**Background**

A shop that fabricates crane girders and machine frames welds them by hand, one side at a time, and turns them with the hall crane. It wants a travelling double gantry welding robot with a powered positioner that turns long work. A special-machine builder will make six systems a year.

**Goals**

- Weld both fillets of a joint at once, on seams that run along or across the hall, at two work places at the same time: four arcs, two at each place.
- Reach seams from 1.2 m above the floor, over a strip 3 m wide.
- Turn girders up to 8.4 m long that fit in a 2 m circle and weigh 5 t, with their centre of mass up to 80 mm off the axis. The support must follow the work as heat lengthens it.
- Turn the work half round in 8 s, with at most 1 mm of play 1 m from the axis.
- Move a gantry 10 m in 25 s.
- Hold 2 t set down near the floor, 1 t on a clamping table and 300 kg at a raised place for small joints.

**Constraints**

- Hall space: 26 m by 8 m, 7 m high. The slab takes 35 t of equipment, besides the work.
- Each arc: up to 500 A at 60% duty. Each arm carries its torch and a further 8 kg at the wire tip.
- Torches mount on an ISO 9409-1-50-4-M6 face.
- Supply: 400 V three-phase and shielding gas at the floor.
- Spatter and grinding dust are constant.
- Service places at height carry a fitter with tools, 150 kg, and follow ISO 14122.
- The maker's press brake folds 3 m, and its guideway grinder takes 6 m.

The designer's answer:

**Four torches on one pair of beds**

Gantries on one track cannot pass each other. Each portal takes 2.56 m of bed between its buffers, and the hall leaves room for 22.4 m of bed. A seam across the hall needs torches ahead of and behind it. A seam along the hall needs them left and right.

| Layout | Travel left per portal | Result |
|---|---|---|
| Two portals, two arms each | 17.3 m | Two arms on one beam stand level, so a cross seam ties up both portals and the second place waits |
| Four portals, one arm each | 12.2 m | Least travel, and a fourth frame |
| **Three portals: one, one and two arms** | 14.7 m | Front pair for cross seams, rear pair for long seams |

The rear portal's two arms cover the positioner's full length. The front two can meanwhile work at the small-joint stand.

**Bringing the front pair together**

Distance switches stop neighbouring portals 2.70 m apart. With both arms under their beams, each torch would have to reach 1.35 m sideways. At the stand, a torch at 45° puts the wrist 1.37 m below the shoulder, which allows √(1.653² − 1.37²) = 0.92 m. With 0.16 m of shoulder offset and 0.25 m of torch, that makes 1.33 m, which is not enough.

So the second portal carries its arm on the beam's face, 650 mm nearer the first. The arms are then 2.05 m apart. Its carriage drops the arm below the beam, so that portal is 220 mm taller. The arm seats hang at 3,606 and 3,661 mm.

**A light, stiff portal**

Legs and beams are boxes of 12 mm plate. The beam is 450 by 510 mm with I ≈ 9.0 × 10⁸ mm⁴. A carriage and arm of about 0.4 t bend it by 4,000 × 5,680³ / (48 × 210,000 × 9.0 × 10⁸) ≈ 0.08 mm, before the roof slots are counted. Plate of 24 mm would add at least 0.6 t to each of six legs and 1.1 t to each of three beams. That takes the 29 t estimate past 35 t.

The beds come in four sections of 5.6 m to suit the grinder. Covers and trays are 2.8 m long to suit the brake.

**Rails, racks and stops**

Each leg runs on four size 45 blocks, with a module 4 rack between the rails. Driving one leg only would rack the 5.68 m span, so both are driven. A 6 t portal at 0.5 m/s holds 750 J, or 375 J for each of two buffers rated at 700 J. The cross axes use size 35 rails and a module 3 rack.

**The hanging arm, axis by axis**

Link and forearm give 780 + √(150² + 860²) = 1,653 mm from shoulder to wrist. The loads below use estimated masses, with the arm stretched level and 8 kg at the wire tip.

| Axis | Needs | Rated |
|---|---|---|
| Travel, each side | 6 t at 1 m/s² / 2 = 3.0 kN | 3.7 kN |
| Cross | 0.4 t at 2 m/s² = 0.8 kN | 3.0 kN |
| A1 | no gravity load; about 140 kg m² | 980 N m, so 7 rad/s² |
| A2 | (8×2.19 + 12×1.65 + 40×0.88 + 35×0.4) × 9.81 ≈ 850 N m | 1,060 N m |
| A3 | (8×1.41 + 12×0.87 + 40×0.1) × 9.81 ≈ 250 N m | 410 N m |
| A4 | about 49 N m with the wrist bent square | 51 N m |
| A5 | 8 × 9.81 × 0.535 = 42, about 49 N m with the torch | 82 N m |
| A6 | 8 × 9.81 × 0.045 = 3.5 N m | 33 N m |
| Positioner | 5,000 × 9.81 × 0.08 = 3.9 kN m | 5.0 kN m |

A1 to A3 use cycloidal reducers with their own main bearings. The three wrist motors sit behind the elbow, where they balance the forearm, and drive concentric shafts to strain wave gears.

**Turning 5 t without lost motion**

A 4 kW servo turns a slewing ring at 80 × 138/24 = 460:1. One milled plate locates both ring and reducer, which sets the tooth play at 0.18 mm on a 414 mm radius, give or take 0.1 mm for the clearance in its seats. Two separately welded seats would add their own errors. The axis is 1,620 mm high, so a 2 m circle clears the floor by 620 mm. The tailstock idles on rails: it floats as the work grows, and has a hand brake.

**Pieces, materials and processes**

At six systems a year there are 24 arms, enough for sand-casting patterns but not for dies.

| Family | Material | Process and what it asks |
|---|---|---|
| Beds | S235 | Sawn, welded, stress-relieved; pads then ground and drilled in line |
| Legs, beams, stocks | S235 | Laser cut, folded, welded; the beams' rail pads ground afterwards |
| Running plates, carriages | S235, 25 to 40 mm at the guide blocks | Cut, drilled, the face carriage welded; 1 mm skim under guide blocks |
| Ladders, platforms, brackets, stands | S235 tube and plate | Sawn or cut, welded |
| Arm base, column | Cast iron | Sand cast; draft, 3 mm machining stock |
| Link arm, arm housing | A356 | Sand cast; light, because A2 lifts them |
| Fork, swing body, belt case | 6061-T6 | Milled |
| Pinions | 42CrMo4 | Hobbed, hardened, ground |
| Wrist shafts | 42CrMo4; A6 shaft 100Cr6 | Turned, ground |
| Arm covers | PA12 | Printed |
| Cabinet shells and doors | DC01, 2 mm | Laser cut, folded |

Guides, racks, gearmotors, reducers, slewing rings, welding sources, feeders, torches and cable chains are bought.

**Current, gas and leads**

Floor chains feed the portals from two trays, one inside the right bed and one outside it. Leads climb inside the leg, run through the beam and cross to the carriage in a second chain. Its bend has a mean radius of 207 mm, nine diameters of the 23 mm welding lead. A finished 48 mm hose package would get only four, so its lines lie singly in the chain and join at a coupling on the carriage.

Each source has two 95 mm² returns, 2.6 A/mm² at 500 A. Sprung brushes rated at 1,000 A take the current from the turning faceplates.

**Building and service**

1. Set, level and anchor the beds; fit rails, racks, headstock and tailstock.
2. Bolt on the running gear and lower the legs over its motors.
3. Fit the beam's rails on the floor. Lift it on, level it by jack screws, bolt it, then ream and dowel it.
4. Add platforms, ladders and cabinets, then the carriages and the prebuilt arms.
5. Pull the leads, close the covers and master the axes.

Windows in the legs reach the travel motors. Plugged windows in the belt cases reach the wrist motors' belts.

**Check against the brief**

The model that follows doesn't yet show the changes called for below. The ladders, the platforms, the stand's clamps and the missing rack and rail covers hold up its release. So do the positioner's strength and A4's load, which are still to be worked out, and the three open questions on cross seams: the buyer's two answers and the torch's room at the headstock.

- Four arcs at two places: **missed** in part. They run while the front pair works at the stand and the rear pair on the girder's long seams, but a cross seam on the girder leaves the stand idle. A fourth portal would cure this but bring the slab to 29 + 6 = 35 t, its limit, so the buyer must be asked whether the stand may wait. The stand and each brush bear two arcs at most.
- Both fillets at once: met for long seams. **Missed** for cross seams on about the last 2.4 m of an 8.4 m girder at axis height, and 2.9 m for seams 1.2 m up, because the first portal stops at the parked ones. Close to the headstock there is no room for the torch behind a cross seam either. The girder must be turned end for end for the far seams, and held off the headstock by a spacer. Its 8.4 m can't swing round in a hall space 8 m wide, so the crane must carry it out to turn it, and the buyer must say where there is room. The spacer can be up to 9.33 − 8.4 = 0.93 m long, less the work's growth; whether the torch then fits has to be worked out.
- Seams from 1.2 m: met. The lowest torch tip is 0.90 m on the first portal and 0.95 m on the second. The 0.65 m table and the low floor frame therefore serve only work that stands taller.
- 3 m strip: met. The single arms' axes reach at least 1.6 m from the middle before their limit switches trip; the rear pair can keep each other's axes up to 0.73 m short of the strip's edge, but a torch at 45° reaches 1.27 m at 1.2 m up.
- Girders of 8.4 m: met; the faceplates open from 8.13 to 9.33 m. Shorter work needs spacers. With its brake off, the tailstock follows the work's growth.
- 5 t, 80 mm off centre: the drive has the torque, 3.9 of 5.0 kN m. The strength of stocks, slewing rings and their screws isn't shown; it must be worked out before release, then proof-loaded.
- Half turn in 8 s: 6 s at full speed, about 7 s with ramps; to be tested.
- Play: the teeth give 0.18 × 1,000/414 = 0.43 mm, or up to 0.68 mm with the seats' clearance; the whole drive is to be tested.
- 10 m in 25 s: met, 10/0.5 + 0.5 ≈ 21 s.
- Loads of 2 t, 1 t and 300 kg: designed for; to be proof-loaded. The stand rests on the clamping table, and must come off before the table takes its 1 t. Its bare legs need feet, clamped to the table's 28 mm holes, or a knock could push it off the edge with its load.
- Hall: met, 22.9 by 7.2 m with a cabinet door open, and 5.94 m high.
- Slab: met, 29 t estimated.
- 500 A: sources, torches and hose couplings are rated at 500 to 600 A; the feeders and the 60% duty are to be tested.
- 8 kg at the wire tip: to be tested. A4 holds 49 of its rated 51 N m, on estimated masses and with nothing allowed for the pull of the torch hose; the other axes have more in hand. Masses and pull must first be settled, and A4 needs a larger reducer if they come to more than 51 N m.
- Torch face, 400 V and gas: met; the flange has four M6 on a 50 mm circle, and feed boxes on the floor take power and gas.
- Spatter and dust: the bed rails are covered and the guide blocks have wipers, but the racks, the cross rails and the tailstock's track rails lie open. They need covers, not in the model yet; then to be tested.
- Fitter of 150 kg: the decks are designed for 1.5 kN; to be proof-loaded.
- ISO 14122: **missed**. The guardrail is 1,100 mm high, but the ladder is only 385 mm clear between its stiles, and its cage about 415 mm between its side bars. The platform has no gate or toe plate, and its balusters leave gaps of up to 317 mm. This access must be reworked before use, with stiles at least 400 mm apart, a cage 650 to 800 mm clear, a self-closing gate, toe plates, a knee rail and a step up to the first rung, now about 0.7 m above the floor. On the first and third portals the welding leads cross the deck's edge where the toe plate goes, and must pass through the deck's slot as on the second. The larger cage's gap to the next portal has to be worked out.

design.py (build123d, millimetres) builds the pieces and their assembly, and ends with product, the parts list, where each made piece names the folder of its shop programs. Its other words: bodies: what moves as one, the first standing still; joins: how the copies of a body hold; joints: a tree, each at 0 in the pose drawn; stops: copies that meet at the end of a range; couples: gears, screws, belts and cables; cables: drawn only; order: each copy with the way it comes from, and how far; show: about six seconds of the product at work; stands: false if it is held, hung or bolted down; mounted: what a wall, door or bench holds; carries: the load of its use; yearly: how many are made in a year; spec: the ratings, loads, sizes and flows of such a product; drives: what moves each axis; tools: tool points with their payload. Part 1 of 7:

FILE: design.py
"""Travelling gantry welding system: portals on one pair of floor beds, inverted six-axis arms and a positioner."""

import functools
import math
from collections import namedtuple
from contextlib import contextmanager
from itertools import accumulate

from build123d import *


Tube = namedtuple("Tube", "w h wall r")
Fold = namedtuple("Fold", "path t r length")  # the middle line of the sheet, its thickness, inner radius and length
Guide = namedtuple("Guide", "w h screw sink block_w block_l height pattern block_screw block_depth")
Gear = namedtuple("Gear", "module teeth width bore key play", defaults=[0.04])  # play: what its teeth are thinned by, in modules
Rack = namedtuple("Rack", "module size screw hole")
Servo = namedtuple("Servo", "flange t spigot pcd screw length shaft reach key socket", defaults=[18])
Gearmotor = namedtuple("Gearmotor", "flange t spigot pcd screw case motor length shoulder collar washer")
Reducer = namedtuple("Reducer", "flange t spigot back nose core out length pilot hub pcd screw count out_pcd out_screw out_count out_turn")
Lane = namedtuple("Lane", "name x way anchor end portal")  # way: along y, from the fixed end to the bend
Leg = namedtuple("Leg", "name seat stays head bolts")  # head, bolts: how far its head flange and their rows reach along the bed
Shaft = namedtuple("Shaft", "d bore start steps flats keyways")  # steps: each diameter, and where it ends


def ring(pcd, count, start=0.0, centre=(0, 0)):
    return [(centre[0] + pcd / 2 * math.cos(a := math.radians(start + 360 * k / count)), centre[1] + pcd / 2 * math.sin(a)) for k in range(count)]


def corners(x, y, centre=(0, 0)):
    return [(centre[0] + i * x, centre[1] + j * y) for i in (-1, 1) for j in (-1, 1)]


def spaced(pitch, count, centre=0.0):
    return [centre + pitch * (k - (count - 1) / 2) for k in range(count)]


# Where things stand: the portals along the beds; each arm across its beam, with its six angles
PORTALS = (0, 4000, 7200)
ARM_X = (1475, -1330, 1680, -1400)
ARM_POSES = ((-8, -38, 38, 0, -14, 0), (-4, 0, 22, 0, 33, 0), (-7, 27, -37, 0, -10, 0), (0, -54, 57, 0, -10, 0))

# Fasteners; every screw on a moving body goes in with thread locker
CLEAR = {3: 3.4, 4: 4.5, 5: 5.5, 6: 6.6, 8: 9, 10: 11, 12: 13.5, 16: 17.5, 24: 25}
HEAD = {3: 5.5, 4: 7, 5: 8.5, 6: 10, 8: 13, 10: 16, 12: 18, 16: 24}
SOCKET = {3: 2.5, 4: 3, 5: 4, 6: 5, 8: 6, 10: 8, 12: 10, 16: 14}
HEXAGON = {12: (18, 7.5), 16: (24, 10), 24: (36, 15)}
KEY_RISE = {5: 2, 6: 2.5, 10: 3, 16: 4}  # DIN 6885 keys: width, and height over the shaft
NUT_PLATE = (25, 6)  # tapped, and welded behind thin sheet
BOND = 0.04  # the gap that retaining compound fills
SLIP, TIGHT = 0.02, 0.01  # ground seats: under a hub that slides on, and over a bearing's bore
SET_SCREW, FLAT = (4, 5), (6, 0.4)  # its tip stands in a short flat of the shaft, and keeps the hub in its place: length and depth
HUB_KEY, KEYWAY = (2.94, 1.4), (3, 1.8, 2.4)  # a key in each wrist hub's bore carries the torque: width and height; the keyway's width, and its depth in bar and tube
SQUEEZE = 0.4  # rubber plugs and grommets over their holes
PLATE, HEAVY, PAD = 12, 30, 20

# Beds
HALF_SPAN = 2840
BED_START, SECTION, SECTIONS = -2520, 5600, 4
BED_LENGTH = SECTION * SECTIONS
HALF_SECTION = SECTION / 2  # covers and trays are folded in this length
SLEEPER = (860, 200, 20)
SLEEPERS = spaced(1400, 4, SECTION / 2)
ANCHORS, JACK = corners(390, 50), 24
FOOT_BRACKET = (100, 50, 6, 150)
GIRDER, RAIL_X = Tube(120, 200, 8, 16), 240
BED_SIDE, GIRDER_TOP = RAIL_X + GIRDER.w / 2, SLEEPER[2] + GIRDER.h
BED_COVER = Fold([(BED_SIDE + 1.5, 175), (BED_SIDE + 1.5, 280), (BED_SIDE + 16.5, 295), (BED_SIDE + 16.5, 373.5), (215, 373.5)], 3, 4, HALF_SECTION - 4)
COVER_SCREWS, COVER_SCREW_Z, COVER_HOLE = spaced(2000, 2, HALF_SECTION / 2), 190, 7.5
GUIDE_45 = Guide(45, 38, 12, 17, 86, 139, 70, 60, 10, 18)  # size 45 profile rail and its narrow block
GUIDE_35 = Guide(34, 29, 8, 12, 70, 112, 55, 50, 8, 13)  # size 35 profile rail and its narrow block
RAIL_PITCH, RACK_PITCH = {GUIDE_45: 105, GUIDE_35: 80}, 125  # of their screws
BED_SCREWS, BED_RACK_SCREWS = spaced(RAIL_PITCH[GUIDE_45], 53, SECTION / 2), spaced(RACK_PITCH, 45, SECTION / 2)
BLOCK_SEAT, SKIM = 100, 1
RACK_4, RACK_3 = Rack(4, 39, 8, 12), Rack(3, 29, 6, 9)
BED_RACK_X = -130  # pitch line
BUFFER, TRAVEL_BUFFER, TRAVEL_BUFFER_Z = (40, 40), (80, 80), 325  # at full speed a portal puts 375 J into each travel buffer
END_STOP, LIMIT_CAM, LIMIT_RUN = (370, 40), (40, 200), 170  # the switch trips this far before the buffer
LIMIT_SWITCH, LIMIT_GAP = 55, 2  # its length under the running plate's top, and its gap to the cam

# Running gear
RUNNER = (590, 1400, 40)
OUTRIGGER = (60, 500)  # under the bed cover; it carries the buffer out, so that two portals meet there before cabinet, platform or ladder cage can touch
PORTAL_REACH = RUNNER[1] / 2 + OUTRIGGER[1] + TRAVEL_BUFFER[1]
RUNNER_Z = GIRDER_TOP + PAD + GUIDE_45.height - SKIM
RUNNER_TOP = RUNNER_Z + RUNNER[2]
RUNNER_BLOCKS = corners(RAIL_X, 520)
TRAVEL_SENSOR = (148, 100)
TRAVEL_PINION, CROSS_PINION, TURN_PINION = Gear(4, 20, 42, 32, 10), Gear(3, 20, 42, 32, 10), Gear(6, 24, 46, 55, 16, 0.015)
TRAVEL_DRIVE_X = BED_RACK_X + TRAVEL_PINION.module * TRAVEL_PINION.teeth / 2
GEARMOTOR = Gearmotor(115, 12, 110, 130, 8, 150, 130, 230, 53, 40, 8)  # size 115 planetary reducer and 130 servo
CROSS_GEARMOTOR = GEARMOTOR._replace(length=180)
TURN_GEARMOTOR = Gearmotor(180, 18, 160, 215, 12, 260, 180, 280, 34, 65, 12)  # size 180 planetary reducer and 180 servo
DRIVE_PLATE, DRIVE_SCREWS = (150, 230, 15), corners(55, 95)

# Legs; +x points to the middle of the portal
LEG_W, LEG_D, FOOT_L = 350, 580, 1300
FOOT = (400, 1400, 25)
FOOT_TOP, TOE_Z, KNEE_Z = RUNNER_TOP + FOOT[2], 510, 1320
FOOT_BOLTS = [(x, y) for x in spaced(100, 4) for y in (-675, 675)]
LOW, TALL = Leg("Leg", 3680, (1400, 3440), 375, 335), Leg("Tall leg", 3900, (1400, 2640), 635, 540)
HEAD_FLANGE = (-190, 520)
HEAD_BOLTS, HEAD_JACKS = ({leg: [(x, y) for x in spaced(280, count, 165) for y in (-leg.bolts, leg.bolts)] for leg in (LOW, TALL)} for count in (3, 2))
HEAD_BOLT_HOLE, HEAD_WASHER = 28, (25, 44, 4)
HEAD_DOWELS, DOWEL = {leg: [(-45, -leg.bolts), (235, leg.bolts)] for leg in (LOW, TALL)}, 20
HAUNCH_H = 930
HAUNCH = Fold([(LEG_W / 2 + 7, 0), (248, 470), (504, 920)], PLATE, 2400, LEG_D - 2 * PLATE)
HEAD_RIBS = (60, 375)
# The tall leg's head flares in flat facets from a level kink: along the bed both ways, and toward the middle of the portal
KINK_Z, KINK_LIP, HEAD_FLARE, HAUNCH_FLARE = 3070, 6, 330, 325
FLARE_H = TALL.seat - HEAVY - KINK_Z - PLATE
LEG_DIAPHRAGMS = (1500, 2000, 2500, 2900)
LEG_SCREW_X, TOE_SCREW_Z, CABLE_HOLE, LEG_WINDOW = 110, 440, 150, (-150, 150, 480, 1110)

# Beam; z = 0 is its seat on the legs
BEAM_HALF, BEAM_W, BEAM_TOP, BEAM_KNEE, BEAM_END = 2995, 450, 540, 2630, 366
BEAM_INSIDE, ROOT_GAP = BEAM_W - 2 * PLATE, 4  # the floor ends this far short of the roof's folded ends
BEAM_SLOPE = [(BEAM_KNEE, BEAM_TOP - PLATE / 2), (BEAM_HALF - PLATE / 2, BEAM_END), (BEAM_HALF - PLATE / 2, HEAVY)]
BEAM_ROOF = Fold([(-x, z) for x, z in BEAM_SLOPE[::-1]] + BEAM_SLOPE, PLATE, 20, BEAM_INSIDE)
# The second beam has square ends, and a sloping cowl over the gussets and bolts at each corner
SQUARE_END = [(BEAM_HALF - PLATE / 2, BEAM_TOP - PLATE / 2), BEAM_SLOPE[-1]]
SQUARE_ROOF = BEAM_ROOF._replace(path=[(-x, z) for x, z in SQUARE_END[::-1]] + SQUARE_END)
COWL = Fold([(-TALL.head - 1.5, 0), (-TALL.head - 1.5, 60), (-BEAM_W / 2 - 4, BEAM_TOP - 2)], 3, 4, BEAM_HALF - HALF_SPAN + HEAD_FLANGE[1])
COWL_X, COWL_SCREWS = BEAM_HALF - COWL.length / 2, spaced(170, 4)
BEAM_DIAPHRAGMS = spaced(640, 8)
SLEEVE, SLEEVE_X, SLEEVE_Z = Tube(100, 150, 5, 10), 885, 275
CROSS_LENGTH = 4480
CROSS_SCREWS, CROSS_RACK_SCREWS = spaced(RAIL_PITCH[GUIDE_35], 56, CROSS_LENGTH / 2), spaced(RACK_PITCH, 36, CROSS_LENGTH / 2)
STAND_OFF = PAD + GUIDE_35.height - SKIM
LOW_RAIL_Z, HIGH_RAIL_Z, FACE_RACK_Z, UNDER_RAIL_Y, UNDER_RACK_Y = 90, 480, 400, 170, 30
STOP_X, STOP_UNDER_Y, STOP_FACE_Z, STOP_SENSOR = 2250, -120, 250, 45
LIMIT_LEAD = (STOP_X + 55, -70)
CROSS_PITCH_R = CROSS_PINION.module * CROSS_PINION.teeth / 2

# Carriages; x = 0 is the arm's first axis
SLED = (-200, 480)
SLED_BLOCKS, SLED_SCREWS, SLED_DRIVE = (-130, 275), (-170, 20, 200), (400, UNDER_RACK_Y + CROSS_PITCH_R)
SLED_FRONT, SLED_TOP, APRON_T = -BEAM_W / 2 - STAND_OFF, HEAVY - STAND_OFF, 25
SLED_EDGE, APRON_TOP, APRON_RIB_AT, RIB_SENSOR = SLED_FRONT - SKIM, 135, (125, 15), (20, 15)
MAST_X, MAST_FOOT = 400, -20
MAST = Fold([(-68, -60), (-68, -2), (68, -2), (68, -60)], 4, 5, 1060)
MAST_SCREWS = corners(42, 40, (0, 55))
SADDLE_HALF, SADDLE_BLOCKS, SADDLE_DRIVE = 320, (-250, 250), (0, FACE_RACK_Z - CROSS_PITCH_R)
CHEEK_X, CHEEK_TOP, CHEEK_FOOT, CHEEK_NOSE, CHEEK_TOE, SADDLE_ARM_Y = 190, 530, -210, -740, -870, -650
ARM_SEAT, SADDLE_TOOLING = (-CHEEK_X - 25, CHEEK_X + 25, SADDLE_ARM_Y - 180, SADDLE_ARM_Y + 180), corners(140, 200, (0, SADDLE_ARM_Y))  # milled under the saddle

# Cable chains: width, height and pitch. Each rolls as one band, but is drawn as a lying run and a stiff travelling bend
CROSS_CHAIN, FLOOR_CHAIN = (180, 65, 90), (220, 80, 100)
CROSS_LANE, CROSS_BEND = 115, 240
CROSS_RISE = 2 * CROSS_BEND - CROSS_CHAIN[1]
CROSS_RUN, SHORT_RUN, LONG_RUN = (160, 2380), (160, 740), (-1700, 790)
CHAIN_END_X, SADDLE_CHAIN_X, CROSS_UPPER, SADDLE_UPPER, LONG_UPPER, CHAIN_SCREW = 520, 295, 250, 1620, 1600, 25
# Current, gas, water out and back, and the feeder's lead lie side by side in the cross chains, so that none bends under 8 diameters:
# diameter, and place across the chain. They join into the hose package at a coupling on the carriage
PACKAGE_LINES = [(23, -62), (10, -43), (10, -31), (10, -19), (10, -7)]
COUPLING, COUPLING_SCREWS, MAST_COUPLING, CHEEK_COUPLING = (56, 70, 104), [(0, -20), (0, 20)], (32, 835), (-700, 300)
ROOF_SLOTS = {"Chain slot guard": (370, 150, 30, (-65, -CROSS_LANE)), "Source slot guard": (560, 220, 30, (-2020, 0))}
TRAY_HALF = FLOOR_CHAIN[0] / 2 + 5
TRAY = Fold([(side * (TRAY_HALF + 1.5), z) for side in (-1, 1) for z in (1.5, 165)[::side]], 3, 4, HALF_SECTION - 4)
TRAYS, TRAY_ANCHOR, FLOOR_SHELF = (0, 600), 790, 480
CHAIN_STRAIGHT, CHAIN_RAMP = 8200, (300, 1800)  # a floor chain without its bend; a long upper run sinks over this stretch from each end, and glides between
# The third chain runs the other way, in the outer tray
LANES = (Lane("Floor", TRAYS[0], -1, 5320, -810, PORTALS[0]), Lane("Outer", TRAYS[1], -1, 8120, -810, PORTALS[1]), Lane("Rear", TRAYS[1], 1, 10920, -500, PORTALS[2]))
GLIDE_BARS = {LANES[0]: 2, LANES[1]: 1, LANES[2]: 0}  # pairs of them carry the upper run on from the fixed end, over feed box and leads
FEED_BOX, FEED_AT, FEED_SCREWS, TRAY_WINDOW = (100, 260, 70), (-35, 350), [(0, -145), (0, 145)], (180, 400, 780)  # behind each chain's fixed end
TRAY_FLOOR = SLEEPER[2] + TRAY.t
SADDLE_ARM, SADDLE_ARM_X = Fold([(-430, CHEEK_TOP + 3), (-345, CHEEK_TOP + 3), (-345, BEAM_TOP + CROSS_RISE - 3), (-20, BEAM_TOP + CROSS_RISE - 3)], 6, 8, 300), 70

# Hanging frame under the second beam
HANGERS, HANGER_Y, HANGER_DROP = (-2230, -600, 1210, 1950), -170, 720
HUNG_TRAY, HUNG_TRAY_X = Fold([(-123.5, 110), (-123.5, 1.5), (123.5, 1.5), (123.5, 110)], 3, 4, 2250), -30  # two lengths, butt-welded here
DUCT, DUCT_X = Tube(160, 100, 3, 6), 2110

# Ladder and platform
TUBE_25, TUBE_35, TUBE_40, TUBE_50, TUBE_80 = Tube(25, 25, 2, 4), Tube(35, 35, 3, 8), Tube(40, 40, 3, 6), Tube(50, 50, 3, 6), Tube(80, 80, 4, 8)
LADDER_X, LADDER_Y, LADDER_HALF, LADDER_FOOT, RUNG_PITCH = -2910, 900, 210, 430, 280
HOOP_T, HOOP_H, HOOP_LEG, HOOP_PITCH, HOOPS, CAGE_BAR = 10, 20, 420, 570, 6, Tube(20, 20, 1.5, 2)
HOOP_R = LADDER_HALF + (TUBE_35.w + HOOP_T) / 2
STAY_PLATE, TIE_H, TIE_SCREWS = (500, 80, 10), 60, [(-100, 0), (100, 0)]
DECK_Z, DECK_T, DECK_HALF, GUARD = 940, 4, 880, 1100
JOISTS = spaced(300, 5, -2480)
DECK_W = JOISTS[-1] - JOISTS[0] + TUBE_50.w
DECK_POSTS, DECK_FOOT_Y = (JOISTS[2], JOISTS[4]), 170
DECK_BOLTS = (DECK_POSTS[0] + 90, DECK_POSTS[1] - 90)
DECK_POST_H = DECK_Z - DECK_T - TUBE_50.h - BEAM_TOP - PAD
GUARD_Y, GATE_X = DECK_HALF - TUBE_50.w / 2, JOISTS[2]
SOURCE, SOURCE_AT, SOURCE_FEET = (300, 700, 510), (-2070, 130), corners(60, 260)
TWIN_SOURCE = (560, 760, 950)
SOURCE_SOCKETS, PACKAGE_SOCKET = {"mains": (80, 100), "gas": (40, 170), "return": (0, 100), "second return": (0, 55), "bus": (-40, 170)}, (-80, 100)
DECK_SLOT = (160, 100, 20, (-2050, -380))

# Cabinets and their brackets
SHELF, SHELF_Y, SHELF_Z = (620, 790, 5), -875, 1000
SHELF_SCREWS, SHELF_CABLES = corners(180, 250), (160, 160)
BRACKET_X, BRACKET_DROP, BRACKET_PLATE = (SHELF[0] - TUBE_40.w) / 2, 200, (80, 10)
CABINET, CABINET_SHIFT, CABINET_TALL, CABINET_LOW = (560, 790), 25, 1650, 1080
PANEL_W, PANEL_FOOT, PANEL_HEAD, PANEL_VENT, PLINTH = 440, 150, 60, 90, 100
DOOR = Fold([(0, -379), (19, -379), (19, 379), (0, 379)], 2, 2, 0)
DOOR_FOOT, DOOR_HEAD, ISOLATOR_AT, LOCK_AT = 300, 15, (-280, 375), (-320, 675)  # across, and down from the door's top
DOOR_T, DOOR_LAP, JAMB, HINGE_AT, HINGE_R, DOOR_SWING = 20, 15, 366, (11, 391), 10, 120
FAN, FAN_AT, FAN_SCREWS, AIR_OUTLET_Z = (180, 60), (125, 250), corners(80, 80), 330  # it blows filtered air in
ISOLATOR_X, ISOLATOR_BLOCK, ISOLATOR_SCREWS = 170, (70, 100, 80), [(0, -60), (0, 60)]
ISOLATOR_BRACKET = Fold([(260, 4.5 - CABINET[1] / 2), (ISOLATOR_X - 2.5, 4.5 - CABINET[1] / 2), (ISOLATOR_X - 2.5, ISOLATOR_AT[0] + 45)], 5, 6, 150)
PENDANT, PENDANT_AT, PENDANT_SCREWS = (240, 290, 60), (-250, 100), [(-40, 0), (40, 0)]
CABINET_ROOF = Fold([(-CABINET[1] / 2 - 3, -35), (-CABINET[1] / 2 - 3, 1), (CABINET[1] / 2 + 3, 1), (CABINET[1] / 2 + 3, -35)], 2, 2, CABINET[0] + 20)
HOOD = Fold([(-1, 560), (-1, 520), (-50, 470), (-50, 100)], 2, 2, 700)
BACKPLANE = Fold([(0, -360), (37.5, -360), (37.5, 360), (0, 360)], 5, 6, 900)
BACKPLANE_Z, BACKPLANE_FACE = 160, 40
EARTH_AT, DOOR_EARTH, LEG_EARTH = (-260, 390), (300, -575), (100, 900)
# width, height, depth, and place on the backplane
ELECTRICS = {"Arm drive": (220, 380, 260, -230, 660), "Gantry drive": (200, 380, 260, 230, 660), "Controller": (150, 220, 260, 250, 290),
             "Power supply": (90, 130, 130, -305, 250), "Main breaker": (90, 130, 130, -205, 250), "Contactor": (120, 130, 130, -90, 250), "Branch fuses": (180, 130, 130, 70, 250)}
ARM_DRIVES = (0, 230)
BOARD, BOARD_HOLES, BOARD_LIFT = (120, 90, 1.6), corners(55, 40), 10
BOARD_PLACES = [(x, 392) for x in spaced(-125, 3, -20)]  # one for the gantry, and one for each arm
BOARD_PLUGS = [(-40, 38), (-8, 36), (10, 36), *[(x, -35) for x in spaced(17, 6, -1)]]  # supply, safety relay, release inputs and six brakes

# Positioner
HEADSTOCK_Y, TAILSTOCK_Y, TURN_Z, STOCK_DEPTH = 7900, 18800, 1620, 700
STOCK_LIFT = PAD + GUIDE_45.height
STOCK_SIDE = [(440, 2594), (794, 2130), (794, STOCK_LIFT + PAD)]
STOCK_WRAP = Fold([(-x, z) for x, z in STOCK_SIDE[::-1]] + STOCK_SIDE, PLATE, 450, STOCK_DEPTH)
STOCK_CREASE, STOCK_LEAN, STOCK_WINDOW = 1070, 17, (-310, 310, 110, 1020)  # the headstock's back leans forward from a level crease
TAIL_LIFT = STOCK_LIFT - 2 * SKIM
TAIL_SIDE = [(754, 2434), (754, TAIL_LIFT + PAD)]
TAIL_WRAP = Fold([(-x, z) for x, z in TAIL_SIDE[::-1]] + TAIL_SIDE, PLATE, 170, STOCK_DEPTH)
STOCK_FACE = PLATE + STOCK_DEPTH + HEAVY
STOCK_BASE, STOCK_CABLE_Z = (1840, 960), 440
# The headstock stands on skids. The tailstock is pushed along a track to suit the work, and floats on it as the work grows
TRACK_X, STOCK_FEET, SKID, STOCK_ANCHOR = 860, (-380, 380), Tube(120, GUIDE_45.height, 6, 12), 60
TAIL_RANGE, TRACK_STOP, TRACK_RAIL = (-200, 1000), (100, 40), 2100
TRACK = STOCK_BASE[1] + TAIL_RANGE[1] - TAIL_RANGE[0] + 2 * TRACK_STOP[1]
TRACK_SCREWS, TRACK_ANCHORS = spaced(RAIL_PITCH[GUIDE_45], 20, TRACK_RAIL / 2), [(x, y) for x in (-75, 75) for y in spaced(950, 3)]
RAIL_SEAT, TRACK_TOOLING, BASE_TOOLING = 60, [(x, y) for x in (-75, 75) for y in spaced(700, 4)], corners(760, 430)
RING_SEAT, RING_PILOT, SEAT_SCREWS, SEAT_TOOLING = (1200, 560), 2, ring(1120, 12, 15), ring(1120, 6)  # one milled plate locates slewing ring and reducer
SLEW = Gear(6, 138, 56, 701, 0, 0.015)
SLEW_LIFT, SLEW_HEIGHT, SLEW_BORE = 4, 76, 580
SLEW_INNER, SLEW_OUTER = ring(635, 24, 7.5), ring(755, 24, 7.5)
FACEPLATE_GAP = HEAVY - RING_PILOT + SLEW_HEIGHT
TURN_DRIVE = (0, TURN_Z - SLEW.module * (SLEW.teeth + TURN_PINION.teeth) / 2)
FACEPLATE, BRUSH, BRUSH_AT = (1450, 39), (100, 70), (0, TURN_Z + 500)
GEAR_GUARD = Fold([(-700, 0), (-700, 700), (700, 700), (700, 0)], 4, 670, FACEPLATE_GAP - 6)

# Work table, stand, floor frame and torch cleaner
TABLE_AT, TABLE, TABLE_TOP, TABLE_APRON, TABLE_LEGS = (570, 3900), 900, 650, 190, corners(385, 385)
STAND, STAND_TOP, STAND_LEGS, FOOT_PAD = (860, 560), 1230, (300, 200), (130, 10)
PAD_ANCHOR, SMALL_JACK, PAD_TURNS, TUB_PAD_OUT = (48, 48), 16, (180, 90, 270, 0), 20  # the work must keep its taught place: an anchor in each foot's outer corner
TEST_JOINT = (500, 150)
STAND_AT = (TABLE_AT[0], TABLE_AT[1] - 180)
TUB_AT, TUB, TUB_TUBE, TUB_FLANGE = (0, 6600), (1780, 1760), Tube(100, 350, 6, 12), 160
FRAME_TIES, FRAME_TIE_W, FRAME_TIE_LAP, FRAME_TIE_SCREWS = (-680, 680), 160, 90, [(-45, 50), (45, 50)]  # they bolt the frame to the headstock's base
FRAME_GAP = HEADSTOCK_Y + (STOCK_FACE - STOCK_BASE[1]) / 2 - TUB_AT[1] - TUB[1] / 2
SIDE_FOOT, SIDE_STRUT, SIDE_BRACE = (320, -700), 260, (1430, 10)  # on the frame's right side: the foot's place, the strut's run and rise, the brace's length and slope
CLEANER_AT, CLEANER_POST, CLEANER_SCREWS, CLEANER_ANCHORS = (-2050, 4330), 710, [(-75, 0), (75, 0)], corners(70, 70)
CLEANER_PLATE = (200, 10)
CLEANER_TOP, REAMER_AT, SPRAYER_AT, BOTTLE_AT = 250, (0, -50), (0, 50), (140, 20)
CLEANER_HEAD_SCREWS, CLEANER_BIN_SCREWS, CLEANER_FOOT, BOTTLE_H, BOTTLE_NECK = [(-34, 0), (34, 0)], [(82, -50), (82, -28)], 18, 124, (32, 14)
SECOND_CLEANER = (STOCK_SIDE[1][0] + (PLATE + CLEANER_PLATE[0]) / 2, 300, 1330)  # on the headstock's side

# Arm; each link is drawn standing, x forward
SHOULDER, LINK, ELBOW_RISE, FOREARM, FLANGE_X = (160, 520), 780, 150, 860, 153
TORCH_TIP, TORCH_BEND = (-45, 380), 22
# The bare arm's ranges; with its hoses on, the controller narrows A1, A4 and A6
ARM_RANGES = [(-170, 170), (-95, 155), (-212, 88), (-350, 350), (-130, 130), (-350, 350)]  # from link arm upright and forearm level
STOCK = 3  # left on the castings' machined faces
ARM_DOWELS = [(0, -185), (0, 185)]
ARM_FOOT, ARM_BOLTS, BASE_TOP, BASE_BACK = (250, 400, 25), corners(100, 170), 230, -172
BOX, BOX_Z, BOX_SCREWS, BASE_CABLE_Z, BASE_CABLE_WAY = (130, 180, 60), 120, corners(55, 80), 75, 52
TERMINALS, TERMINALS_Z, TERMINAL_SCREWS, BASE_EARTH_Z, GLAND = (118, 68, 47), 157, [(-35, -41), (35, 41)], 41, 32
# Reducers and motors, to their catalogue faces
A1_GEAR = Reducer(290, 25, 230, 25, 0, 222, 230, 55, 80, 30, 265, 10, 8, 140, 12, 6, 30)
A2_GEAR = Reducer(222, 25, 190, 34, 0, 170, 180, 50, 50, 32, 206, 8, 16, 112, 12, 12, 15)
A3_GEAR = Reducer(190, 25, 160, 26, 0, 140, 150, 50, 50, 32, 175, 8, 8, 112, 12, 12, 15)
A4_GEAR = Reducer(130, 12, 90, 15, 0, 80, 88, 30, 32, 44, 114, 6, 6, 46, 6, 8, 0)
WRIST_GEAR = Reducer(90, 6, 70, 3, 16, 56, 56, 25, 21, 24, 80, 5, 4, 44, 4, 8, 22.5)
BEND_GEAR, MILLED_PLAY = Reducer(110, 9, 85, 3, 16, 67, 67, 28, 21, 24, 99, 5, 4, 32, 6, 8, 22.5), 0.15
WAVE_FLANGE, WAVE_TAPPED, WAVE_HUB = 12, 9, 8  # strain wave gears: the output flange, its threads, and the hub on the input side
A4_SCREWS = [p for start in (70, 90, 110) for p in ring(A4_GEAR.pcd, 2, start)]
FORK_SCREWS = [p for start in (45, 90, 135) for p in ring(A4_GEAR.out_pcd, 2, start)]
HUB_DOWEL, PRESSURE_RING = (0, 36), (136, 88, 6)
# Hard stops of A1 to A3: a buffered pin on one link meets a plate on the reducer's case, this many degrees past each end of the range
STOP_PIN, STOP_ROOM, OVERRUN = (24, 28), 5, 2
AXIS_STOPS = {"A1": (A1_GEAR, ARM_RANGES[0]), "A2": (A2_GEAR, [90 - a for a in ARM_RANGES[1]]), "A3": (A3_GEAR, [270 + a for a in ARM_RANGES[2]])}  # the pin's way round the case
STOP_RADII = {name: (gear.flange + STOP_PIN[0]) / 2 + STOP_ROOM for name, (gear, _) in AXIS_STOPS.items()}
COLUMN_STOP, LINK_STOPS = (STOP_RADII["A1"], 0), [(0, STOP_RADII["A2"]), (0, LINK - STOP_RADII["A3"])]
MAIN_SERVO, ELBOW_SERVO, WRIST_SERVO = Servo(110, 12, 95, 130, 8, 210, 19, 45, 6), Servo(110, 12, 95, 130, 8, 140, 19, 45, 6), Servo(80, 8, 70, 90, 5, 140, 14, 48, 5, 1)
TURNTABLE_Z = BASE_TOP + A1_GEAR.length
A1_MOTOR, A1_PAD_Z = (-95, 0), 335
# Holes that hold the castings on the machine; those in hollow links then take a plug
TOOLING, COLUMN_TOOLING, LINK_TOOLING = 7, [(0, -160), (0, 160), (-90, -130), (-90, 130)], corners(36, 85, (0, 410))
HOUSING_TOOLING = [(-90, 130), (-90, 170), (150, 148), (400, 151)]
HARNESS_HOLE, HARNESS, CLIP_BORE, CLIP_AT, CLIP_Y = 48, 42, 32, (-38, 640), -110
# The motor leads reach round A2 and A3 at the ends of their ranges; the slack hangs in two bows, between arm housing and link arm
SHOULDER_SLACK, ELBOW_SLACK, BOW_Y = 1240, 620, -105
HUB_FACE = 70
LINK_IN = HUB_FACE + A2_GEAR.length
LINK_FLOOR, CAP_FACE, LINK_OUT, LINK_MOUTH, CAP_SCREWS = LINK_IN + 20, 192, 262, 140, ring(156, 3, 30)
FEEDER_BOSSES, FEEDER = [(0, 190), (0, 610)], (200, 360, 170)
SPOOL_SCREWS = [(-94, -32), (-94, 32)]
SPOOL_ARM = Fold([(80, HUB_FACE + 4), (-196, HUB_FACE + 4), (-196, 215)], 8, 10, 90)
SPOOL, SPOOL_Y = (320, 130), 160
# Rows of the lofted bodies: place along, from and to across, half the depth, fullness
NECK_ROWS = [(305, 26, 160, 126, 2.6), (355, 27, 204, 120, 2.8), (405, 28, 246, 112, 3.2), (455, 30, 270, 96, 3.4), (505, 40, 272, 60, 3)]
LINK_ROWS = [(0, 126, 184, 110, 4), (130, 128, 214, 106, 5), (260, 138, 250, 92, 5), (390, 146, 258, 82, 5), (520, 142, 252, 80, 5), (650, 130, 216, 88, 5), (780, 126, 184, 94, 4)]
LINK_ROOM_ROWS = [(60, 146, 168, 60, 4), (130, 140, 200, 90, 4), (195, 142, 224, 89, 5), (260, 148, 240, 82, 5), (390, 156, 248, 72, 5),
                  (520, 152, 242, 70, 5), (585, 146, 226, 73, 5), (650, 141, 202, 74, 4), (720, 146, 168, 48, 4)]
HOUSING_ROWS = [(-153, 58, 256, 68, 4.5), (-60, 52, 246, 68, 3.6), (33, 50, 238, 68, 3.2), (126, 58, 233, 68, 3), (220, 70, 229, 68, 2.8),
                (313, 77, 225, 68, 2.6), (406, 82, 220, 67, 2.4), (500, 84, 217, 66, 2.2), (593, 83, 217, 66, 2.1)]
CAST_WALL, COLUMN_DRUM, COLUMN_BELLY, ELBOW_DRUM, ELBOW_BELLY, CAP_RECESS = 10, 126, 136, 110, 112, 93
NECK_WALL, NECK_RECESS = 16, 143
HOUSING_BACK, HOUSING_NOSE = -150, 590
BELT_CASE_T, BELT_CASE_POCKET, SHAFT_ROOM, BELT_ROOM, MOTOR_ROOM, MOTOR_ROOM_FLOOR = 52, 40, 82, 74, 64, 3
BELT_CASE_OUTLINE = [(-86, -92, 12), (86, -92, 12), (86, 20, 30), (46, 106, 12), (-46, 106, 12), (-86, 20, 30)]
BELT_CASE_SCREWS, BELT_CASE_DOWELS, GUIDE_SCREWS = [(-56, 22), (56, 22), (0, -70)], [(-45, 48), (45, 48)], (-15, 5)
# One hood covers the three wrist motors. Its levels: height, inset and corner radius, outside and inside
MOTOR_HOOD = [(0, 0.5, 9), (16, 0.5, 9), (50, 0.5, 36), (114, 0.5, 36), (130, 2.5, 36), (140, 7, 34), (145, 13, 30), (147, 22, 22)]
MOTOR_HOOD_ROOM = [(0, 3.5, 6), (16, 3.5, 6), (50, 3.5, 33), (114, 3.5, 33), (129, 5.5, 33), (138, 9.5, 31), (142.5, 15, 28), (144, 23, 21)]
MOTOR_HOOD_SCREWS = [(-57, 40), (57, 40)]
BELT_WINDOW = (36, 22, 22)  # beside each motor pulley, to lay the belt on and feel its tension: diameter, depth and height
# Each wrist motor drives its shaft by a dry HTD 300-5M-9 belt, at up to 19 m/s; shifting the motor in its seat sets the tension
MOTOR_PULLEY, SHAFT_PULLEY = Gear(5 / math.pi, 30, 9.5, WRIST_SERVO.shaft + BOND, 5), Gear(5 / math.pi, 40, 9.5, 0, 0)
WRIST_CENTRES, MOTOR_SHIFT, MOTOR_BELT = 62, 0.5, (9, 1.7)
WRIST_MOTOR_ANGLES, BELT_PLANES = (228, 312, 90), (-164, -175, -186)
WRIST_MOTORS, BELT_ROOMS = ([ring(2 * r, 1, a)[0] for a in WRIST_MOTOR_ANGLES] for r in (WRIST_CENTRES, 22))
SHAFTS = ((30, 26.02), (17, 14.02), (10, 0))  # outside, and the bore as ground or honed for the bearings in it
# Along the A5 tube: the ball bearings that carry it in the A4 tube, and the needle bearings in it that carry the A6 shaft.
# The three together first whirl at 6,700 rpm; they turn at 5,700 at most
TUBE_BEARINGS, NEEDLE_PLACES, NEEDLE = (26, 150, 630), (290, 600), (10.02, 14, 14)
FORK_BACK = HOUSING_NOSE + A4_GEAR.length - FOREARM
FORK_HALF, FORK_GAP, FORK_H, FORK_R, THROAT = 54, 36, 42, 59, -100
CHAMBER, LID_SCREWS = (-218, -110, 32, -30), corners(54, 43, (-166, 0))
CROSS_SHAFTS, MITRE, PULLEY, PULLEY_Y = (-183, -135), (13, 30), (28, 11), 68
MITRE_TEETH, MITRE_SCREW, MITRE_SPACER, BELT_BACK = Gear(1.5, 25, 0, 0, 0), 26, (19.6, 17.1, 19), 1.2
MITRE_KEYWAY = (MITRE[0] - 3, MITRE_SCREW)
KEEPER, KEEPER_SCREWS = (34, 52, 2), [(0, -21), (0, 21)]
ROLLER, ROLLER_ARM = 16, -16
TENSIONER_AT = (-58, PULLEY[0] / 2 + BELT_BACK + ROLLER / 2)
BELT_COVER_H, BELT_COVER_SCREWS = 34, [(-90, -28), (-90, 28), (-208, 0)]
SWING_HALF, SWING_R, SWING_BACK, SWING_NECK = FORK_GAP - 1, 46, -42, 101
TOOL_FLANGE = (63, 15, 31.5)  # ISO 9409-1-50-4-M6
TOOL_SCREWS, TOOL_DOWEL, TOOL_SINK = ring(50, 4, 45), (25, 0), 7
ZERO_PIN, ZERO_PIN_AT = 4.2, (42.5, 0)  # a gauge pin through fork and swing body masters A5; the other axes have notches on their reducers
SWING_FACE = FLANGE_X - TOOL_FLANGE[1] - WRIST_GEAR.length
TRUNNION = [(38, -6), (38, 0), (26.99, 0), (26.99, 17.5), (26.5, 18), (22, 18), (22, 19), (20, 19), (20, 25.5), (19.5, 26)]
TRUNNION_SCREWS, TRUNNION_BORE, FORK_BORES = ring(66, 4, 45), 27, (BEND_GEAR.spigot, 54)
BEARINGS = {"6800": (10, 19, 5), "6803": (17, 26, 5), "6806": (30, 42, 7), "6808": (40, 52, 7), "6204": (20, 47, 14), "3200": (10, 30, 14)}
HOSE_GUIDE = Fold([(-300, -160), (-300, 125), (-110, 125)], 3, 110, 60)


# Features that many pieces share

CUT, KEEP = Mode.SUBTRACT, Mode.INTERSECT
UP, DOWN, RIGHT, LEFT, BACK, FRONT = (0, 0, 1), (0, 0, -1), (1, 0, 0), (-1, 0, 0), (0, 1, 0), (0, -1, 0)
MIDDLE = [(0, 0)]


def outline(points):
    """A face inside the corners (x, y) or (x, y, radius)."""
    ends, edges = [], []
    for before, corner, after in zip(points[-1:] + points[:-1], points, points[1:] + points[:1]):
        here = Vector(*corner[:2])
        if len(corner) == 2:
            ends.append((here, here, None))
            continue
        u, v = (Vector(*before[:2]) - here).normalized(), (Vector(*after[:2]) - here).normalized()
        half = math.acos(u.dot(v)) / 2
        a, b = here + u * (corner[2] / math.tan(half)), here + v * (corner[2] / math.tan(half))
        ends.append((a, b, Edge.make_three_point_arc(a, here + (u + v).normalized() * (corner[2] / math.sin(half) - corner[2]), b)))
    for (_, b, arc), (a, _, _) in zip(ends, ends[1:] + ends[:1]):
        edges += [arc] * bool(arc) + ([Edge.make_line(b, a)] if (a - b).length > 1e-6 else [])
    return Face(Wire(edges))


def oblong(x0, x1, y0, y1, r=0):
    return [(x, y, r) if r else (x, y) for x, y in ((x0, y0), (x1, y0), (x1, y1), (x0, y1))]


def centred(w, h, r=0, centre=(0, 0)):
    return oblong(centre[0] - w / 2, centre[0] + w / 2, centre[1] - h / 2, centre[1] + h / 2, r)


def prism(points, z0, z1, plane=Plane.XY, mode=Mode.ADD):
    extrude(plane.offset(z0) * outline(points), z1 - z0, dir=plane.z_dir, mode=mode)


def windows(outlines, z0, z1, plane=Plane.XY):
    extrude([plane.offset(z0) * outline(points) for points in outlines], z1 - z0, dir=plane.z_dir, mode=CUT)


def discs(d, z0, z1, spots=MIDDLE, plane=Plane.XY, mode=Mode.ADD):
    extrude([plane * Pos(x, y, z0) * Face(Wire.make_circle(d / 2)) for x, y in spots], z1 - z0, dir=plane.z_dir, mode=mode)


def holes(d, z0, z1, spots=MIDDLE, plane=Plane.XY):
    discs(d, z0, z1, spots, plane, CUT)


def turned(profile, plane=Plane.XY, mode=Mode.ADD):
    """The profile (radius, height) revolved about the plane's normal."""
    revolve(plane * (Plane.XZ * outline(profile)), Axis(plane.origin, plane.z_dir), mode=mode)


def seat(d, depth, plane, lead=0.5):
    """A bore sunk under the plane, with its lead-in."""
    turned([(0, 0), (d / 2 + lead, 0), (d / 2, -lead), (d / 2, -depth), (0, -depth)], plane, CUT)


def face_at(origin, z=UP, x=None):
    return Plane(origin, x_dir=x or (BACK if abs(z[0]) > 0.99 else RIGHT), z_dir=z)


def box_tube(tube, z0, z1, plane=Plane.XY):
    prism(centred(tube.w, tube.h, tube.r), z0, z1, plane)
    prism(centred(tube.w - 2 * tube.wall, tube.h - 2 * tube.wall, tube.r - tube.wall), z0, z1, plane, CUT)


def skin_of(fold, side):
    """The left (1) or right (-1) surface of a folded sheet, as corners with their radii."""
    path = [Vector(*p) for p in fold.path]
    ways = [(b - a).normalized() for a, b in zip(path, path[1:])]
    points = []
    for here, u, v in zip(path, ways[:1] + ways, ways + ways[-1:]):
        p = here + Vector(-u.Y - v.Y, u.X + v.X) * (side * fold.t / 2 / (1 + u.dot(v)))
        turn = u.cross(v).Z
        points.append((p.X, p.Y) if abs(turn) < 1e-9 else (p.X, p.Y, fold.r + fold.t * (turn * side < 0)))
    return points


def folded(fold):
    prism(skin_of(fold, -1) + skin_of(fold, 1)[::-1], 0, fold.length)


def section(x, y0, y1, high, power, draft=2.0):
    """A full oval across X, parted at z = 0; both halves lean in by the draft. Power 2 is an ellipse, and 5 a well-rounded oblong."""
    middle, lean, pull, edges = (y0 + y1) / 2, math.tan(math.radians(draft)) * high, (8 / 2 ** (1 / power) - 4) / 3, []
    for y, z, way in ((y1, high, 1), (y0, high, -1), (y0, -high, 1), (y1, -high, -1)):
        side, corner, crown = Vector(x, y, 0), Vector(x, y - math.copysign(lean, y - middle), z), Vector(x, middle, z)
        edges.append(Edge.make_bezier(*[side, side + (corner - side) * pull, crown + (corner - crown) * pull, crown][::way]))
    return Wire(edges)


def lofted(rows, plane, wall=0):
    loft([Face(plane * section(x, y0 + wall, y1 - wall, high - wall, power)) for x, y0, y1, high, power in rows])


def backlash(gear):
    return gear.play * gear.module


def toothed(gear):
    """The outline of a 20 degree involute wheel, with a tooth on +x."""
    pitch = gear.module * gear.teeth / 2
    base, tip, root = pitch * math.cos(math.radians(20)), pitch + gear.module, pitch - 1.25 * gear.module
    involute = lambda r: math.tan(a := math.acos(min(base / r, 1))) - a
    half = lambda r: (math.pi * gear.module / 2 - backlash(gear)) / (2 * pitch) + involute(pitch) - involute(r)
    spot = lambda r, a: Vector(r * math.cos(a), r * math.sin(a))
    start, step, edges = max(base, root), 2 * math.pi / gear.teeth, []
    flank = [(r := start + (tip - start) * f, half(r)) for f in ((0, 0.12, 0.35, 0.65, 1) if gear.teeth < 30 else (0, 0.45, 1))]
    if gear.teeth < 30:  # the fillet that the hob's corner leaves
        nose, corner = 0.2 * gear.module, 0.19 * gear.module + backlash(gear) / 2
        for run in (f * math.sqrt(start ** 2 - root ** 2) for f in (0.65, 0.4, 0.18, 0)):
            cut = Vector(root + nose, run) + Vector(root + nose - pitch, run).normalized() * nose
            flank.insert(0, (cut.length, step / 2 - math.atan2(cut.Y, cut.X) + (run - corner) / pitch))
    foot = flank[0][1]
    for a in (step * k for k in range(gear.teeth)):
        for side in (-1, 1):
            edges += [Edge.make_three_point_arc(*(spot(r, a + side * turn) for r, turn in flank[i:i + 3])) for i in range(0, len(flank) - 1, 2)]
            if root < flank[0][0]:
                edges.append(Edge.make_line(spot(root, a + side * foot), spot(start, a + side * foot)))
        edges.append(Edge.make_three_point_arc(spot(tip, a - half(tip)), spot(tip, a), spot(tip, a + half(tip))))
        edges.append(Edge.make_three_point_arc(spot(root, a + foot), spot(root, a + step / 2), spot(root, a + step - foot)))
    return Face(Wire(edges))


def keyway_top(gear):
    return gear.bore / 2 + KEY_RISE[gear.key] + 0.3


def gear_wheel(gear):
    extrude(toothed(gear), gear.width, dir=UP)
    seat(gear.bore, gear.width, Plane.XY.offset(gear.width))
    if gear.key:
        prism(oblong(0, keyway_top(gear), -gear.key / 2, gear.key / 2), 0, gear.width, mode=CUT)


def gusset(a, b, t):
    prism([(0, 0), (a, 0), (a, 12), (12, b), (0, b)], 0, t)


def hexagon(flats):
    return ring(flats / math.cos(math.pi / 6), 6)


def octagon(flats):
    return ring(flats / math.cos(math.pi / 8), 8, 22.5)


# Standard parts

def cap_screw(d, length):
    with BuildPart() as screw:
        discs(d, -length, 0)
        discs(HEAD[d], 0, d)
        prism(hexagon(SOCKET[d]), 0.45 * d, d, mode=CUT)
    return screw.part


def hexagon_bolt(d, length):
    with BuildPart() as bolt:
        discs(d, -length, 0)
        prism(hexagon(HEXAGON[d][0]), 0, HEXAGON[d][1])
    return bolt.part


def hexagon_nut(d, flats, height):
    with BuildPart() as nut:
        prism(hexagon(flats), 0, height)
        holes(d, 0, height)
    return nut.part


def make_set_screw():
    d, length = SET_SCREW
    with BuildPart() as screw:
        turned([(0, -length), (d / 2 - 0.5, -length), (d / 2, 0.5 - length), (d / 2, 0), (0, 0)])
        prism(hexagon(d / 2), -2.3, 0, mode=CUT)
    return screw.part


def set_screw_hole(z):
    """Tapped along +y, from the bore outward."""
    holes(SET_SCREW[0], -40, 0, [(0, z)], Plane.XZ)


def hub_key(bore, z0, z1):
    """On -y of the bore, opposite the set screw."""
    prism(oblong(-HUB_KEY[0] / 2, HUB_KEY[0] / 2, -bore / 2 - 1, HUB_KEY[1] - bore / 2), z0, z1)


def keyways(d, depth, spans):
    windows([oblong(-KEYWAY[0] / 2, KEYWAY[0] / 2, *span, 1.25) for span in spans], d / 2 - depth, d / 2 + 1, Plane.XZ)


def flats(d, places):
    """On +y of a shaft, for the set screws."""
    windows([oblong(d / 2 - FLAT[1], d / 2, z - FLAT[0] / 2, z + FLAT[0] / 2) for z in places], -d, d, Plane.YZ)


def nut_plate(d):
    w, t = NUT_PLATE
    with BuildPart() as plate:
        prism(centred(w, w), 0, t)
        holes(d, 0, t)
    return plate.part


def make_nut_plate_m5():
    return nut_plate(5)


def make_nut_plate_m6():
    return nut_plate(6)


def bearing_seat(size):
    """Diameter and depth; bored N7, since the aluminium grows when warm."""
    _, outside, width = BEARINGS[size]
    return outside - (0.01 if outside < 30 else 0.02), width


def bearing_ring(size, outer):
    bore, outside, width = BEARINGS[size]
    race, seat_r = (bore + 0.32 * (outside - bore)) / 2 + 0.05 * outer, (outside if outer else bore) / 2
    with BuildPart() as bearing:  # the row of balls is drawn as a ridge
        turned([(seat_r, 0), (race, 0), (race, 0.25 * width), (race + min(0.2 * width, 1.4), 0.5 * width), (race, 0.75 * width), (race, width), (seat_r, width)])
    return bearing.part


def parallel_pin(d, length):
    with BuildPart() as pin:
        discs(d, 0, length)
        chamfer(pin.edges().filter_by(GeomType.CIRCLE), d / 10)
    return pin.part


def make_dowel():
    return parallel_pin(DOWEL, 50)


def make_arm_dowel():
    return parallel_pin(8, 30)


def make_case_dowel():
    return parallel_pin(6, 16)


def diamond_pin(d, length, head):
    """Its head bears on two lands, at +x and -x, so that it only clocks what a round dowel on the y axis locates."""
    flank = [(d / 2, d / 10), (0, d / 3), (-d / 2, d / 10), (-d / 2, d), (d / 2, d)]
    with BuildPart() as pin:
        add(parallel_pin(d, length))
        windows([flank, [(-x, -y) for x, y in flank]], 0, head)
    return pin.part


def make_arm_diamond_pin():
    return diamond_pin(8, 30, 12)


def make_case_diamond_pin():
    return diamond_pin(6, 16, 7)


def make_head_washer():
    bore, outside, t = HEAD_WASHER
    with BuildPart() as washer:
        turned(oblong(bore / 2, outside / 2, 0, t))
    return washer.part


def levelling_anchor(jack, stud, grip):
    """Hollow levelling screw, stud and nut; the length that is bonded into the floor is left off"""
    with BuildPart() as anchor:
        discs(jack, 0, grip)
        prism(hexagon(HEXAGON[jack][0]), grip, grip + jack / 2)
        prism(hexagon(HEAD[stud]), grip + jack / 2, grip + jack / 2 + stud - 1)
        discs(stud, grip, grip + 3 * stud)
    return anchor.part


def make_anchor():
    return levelling_anchor(JACK, 16, SLEEPER[2])


def make_small_anchor():
    return levelling_anchor(SMALL_JACK, 10, FOOT_PAD[1])


def stud(d, foot):
    with BuildPart() as post:
        discs(foot, 0, 8)
        discs(d, 0, 10 + 1.5 * d)
        prism(hexagon(HEAD[d]), 10, 10 + d)
    return post.part


def make_earth_stud():
    return stud(8, 20)


def make_return_stud():
    return stud(16, 20)


def rail_section(guide, play=0.0):
    w, h = guide.w / 2 + play, guide.h
    side = [(w, 0), (w, 0.35 * h), (w - 4, 0.35 * h + 4), (w - 4, 0.78 * h - 4), (w, 0.78 * h), (w, h + play)]
    return side + [(-y, z) for y, z in side[::-1]]


def profile_rail(guide, length, screws):
    with BuildPart() as rail:
        prism(rail_section(guide), 0, length, Plane.YZ)
        holes(CLEAR[guide.screw], 0, guide.h, [(x, 0) for x in screws])
        holes(HEAD[guide.screw] + 1, guide.h - guide.sink, guide.h, [(x, 0) for x in screws])
    return rail.part


def block_screws(guide, centres=MIDDLE):
    return [p for centre in centres for p in corners(guide.pattern / 2, guide.pattern / 2, centre)]


def guide_block(guide):
    with BuildPart() as block:
        prism(centred(0.7 * guide.block_l, guide.block_w), 9, guide.height)
        prism(centred(guide.block_l, guide.block_w - 3), 9, guide.height - 3)  # end caps with wipers
        prism(rail_section(guide, 0.03), -guide.block_l, guide.block_l, Plane.YZ, CUT)
        holes(guide.block_screw, guide.height - guide.block_depth, guide.height, block_screws(guide))
    return block.part


ALL_BED_SCREWS, ALL_RACK_SCREWS = ([k * SECTION + y for k in range(SECTIONS) for y in screws] for screws in (BED_SCREWS, BED_RACK_SCREWS))


def make_travel_rail():
    return profile_rail(GUIDE_45, BED_LENGTH, ALL_BED_SCREWS)  # a butt-jointed set drawn in one length


def make_travel_block():
    return guide_block(GUIDE_45)


def make_cross_rail():
    return profile_rail(GUIDE_35, CROSS_LENGTH, CROSS_SCREWS)


def make_cross_block():
    return guide_block(GUIDE_35)


def make_track_rail():
    return profile_rail(GUIDE_45, TRACK_RAIL, TRACK_SCREWS)


def make_track_block():
    return guide_block(GUIDE_45)


def make_track_clamp():
    """Its lever screws two jaws onto the rail's flanks."""
    with BuildPart() as clamp:
        add(guide_block(GUIDE_45))
        discs(12, GUIDE_45.block_w / 2, 125, [(0, 60)], Plane.XZ)
        prism(oblong(-10, 10, 50, 180, 8), 110, 125, Plane.XZ)
    return clamp.part


def rack_screw_y(rack):
    return rack.module - rack.size + rack.hole

def gear_rack(rack, length, screws):
    """Along x, with its pitch line on y = 0. Lengths of a metre are drawn as one"""
    m, pitch, lean = rack.module, math.pi * rack.module, math.tan(math.radians(20))
    gap = [(-pitch / 4 - m * lean, m), (-pitch / 4 + 1.25 * m * lean, -1.25 * m), (pitch / 4 - 1.25 * m * lean, -1.25 * m), (pitch / 4 + m * lean, m)]
    teeth = [((k + 0.5) * pitch + x, y) for k in range(int(length / pitch)) for x, y in gap]
    spots = [(x, rack_screw_y(rack)) for x in screws]
    with BuildPart() as bar:
        extrude(Face(Wire.make_polygon([(0, m - rack.size), (length, m - rack.size), (length, m), *teeth[::-1], (0, m)]),
                     [Pos(x, y) * Wire.make_circle(CLEAR[rack.screw] / 2) for x, y in spots]), rack.size, dir=UP, clean=False)
    return bar.part


def make_travel_rack():
    return gear_rack(RACK_4, BED_LENGTH, ALL_RACK_SCREWS)


def make_cross_rack():
    return gear_rack(RACK_3, CROSS_LENGTH, CROSS_RACK_SCREWS)


def buffer(d, length, stud):
    with BuildPart() as pad:
        turned([(0, -1.5 * stud), (stud / 2, -1.5 * stud), (stud / 2, 0), (d / 2, 0), (d / 2, length, d / 8), (0, length)])
    return pad.part


def make_buffer():
    return buffer(*BUFFER, 10)


def make_travel_buffer():
    return buffer(*TRAVEL_BUFFER, 12)


def make_limit_switch():
    return proximity_switch(LIMIT_SWITCH)


def make_range_switch():
    return proximity_switch(35)


def make_distance_switch():
    return proximity_switch(30)


def proximity_switch(length):
    with BuildPart() as switch:
        discs(12, -length, 0)
        prism(hexagon(17), 0, 4)
        discs(11, 4, 18)
    return switch.part


def gear_case(unit):
    with BuildPart() as case:
        prism(centred(unit.flange, unit.flange, 8), -unit.t, 0)
        discs(unit.spigot - 0.02, 0, 10)
        discs(unit.flange - 5, 25 - unit.case, -unit.t)
        prism(centred(unit.motor, unit.motor, 12), -unit.case, 25 - unit.case)
        holes(CLEAR[unit.screw], -unit.t, 0, ring(unit.pcd, 4, 45))
        holes(unit.collar + 0.1, -60, 10)
    return case.part


def gear_servo(unit):
    end = -unit.case - unit.length
    with BuildPart() as servo:
        prism(centred(unit.motor, unit.motor, 12), -unit.case - 14, -unit.case)
        prism(centred(unit.motor, unit.motor, 32), end + 20, -unit.case - 14)
        discs(unit.motor - 30, end, end + 20)  # encoder
        discs(26, 0, unit.motor / 2 + 25, [(0, end + 50)], Plane.XZ)  # keyed socket for power, brake and encoder
    return servo.part


def gear_output(unit, gear):
    end = unit.shoulder + gear.width - 1
    with BuildPart() as shaft:
        turned([(0, -60), (unit.collar / 2, -60), (unit.collar / 2, unit.shoulder), (gear.bore / 2 - 0.01, unit.shoulder), (gear.bore / 2 - 0.01, end - 1), (gear.bore / 2 - 1, end), (0, end)])
        prism(oblong(0, keyway_top(gear) - 0.3, 0.01 - gear.key / 2, gear.key / 2 - 0.01), unit.shoulder + 3, end - 3)
        holes(10, end - 24, end)
    return shaft.part


def make_travel_reducer():
    return gear_case(GEARMOTOR)


def make_travel_servo():
    return gear_servo(GEARMOTOR)


def make_travel_output():
    return gear_output(GEARMOTOR, TRAVEL_PINION)


def make_cross_reducer():
    return gear_case(GEARMOTOR)


def make_cross_servo():
    return gear_servo(CROSS_GEARMOTOR)


def make_cross_output():
    return gear_output(GEARMOTOR, CROSS_PINION)


def make_turn_reducer():
    return gear_case(TURN_GEARMOTOR)


def make_turn_servo():
    return gear_servo(TURN_GEARMOTOR)


def make_turn_output():
    return gear_output(TURN_GEARMOTOR, TURN_PINION)


def chain_line(length, z, sag):
    """The corners of a run that starts and ends at z."""
    ramp = list(zip(CHAIN_RAMP, (z, z - sag))) if sag else []
    return [(0, z), *ramp, *[(length - x, level) for x, level in ramp[::-1]], (length, z)]


def chain_links(chain, length, z, sag=0):
    """A run along x: two side bands with a cross bar above and below at each link, and the end bracket."""
    w, h, pitch = chain
    links = range(1, math.ceil(length / pitch))
    for t, half, mode in ((h, w / 2, Mode.ADD), (h - 12, w / 2 - 14, CUT)):
        band = Fold(chain_line(length, z + h / 2, sag), t, 1500 - t / 2, w)
        prism(skin_of(band, -1) + skin_of(band, 1)[::-1], -half, half, Plane.XZ, mode)
    prism(oblong(0, pitch - 30, 14 - w / 2, w / 2 - 14), z + 6, z + h, mode=CUT)
    windows([oblong(k * pitch, (k + 1) * pitch - 30, 14 - w / 2, w / 2 - 14) for k in links], z - sag, z + h)
    holes(CLEAR[6], z, z + 6, chain_screws(chain))


def chain_screws(chain, x=0, y=0):
    return [(x + CHAIN_SCREW, y + side * (chain[0] / 2 - 28)) for side in (-1, 1)]


def chain_run(chain, length):
    with BuildPart() as run:
        chain_links(chain, length, 0)
    return run.part
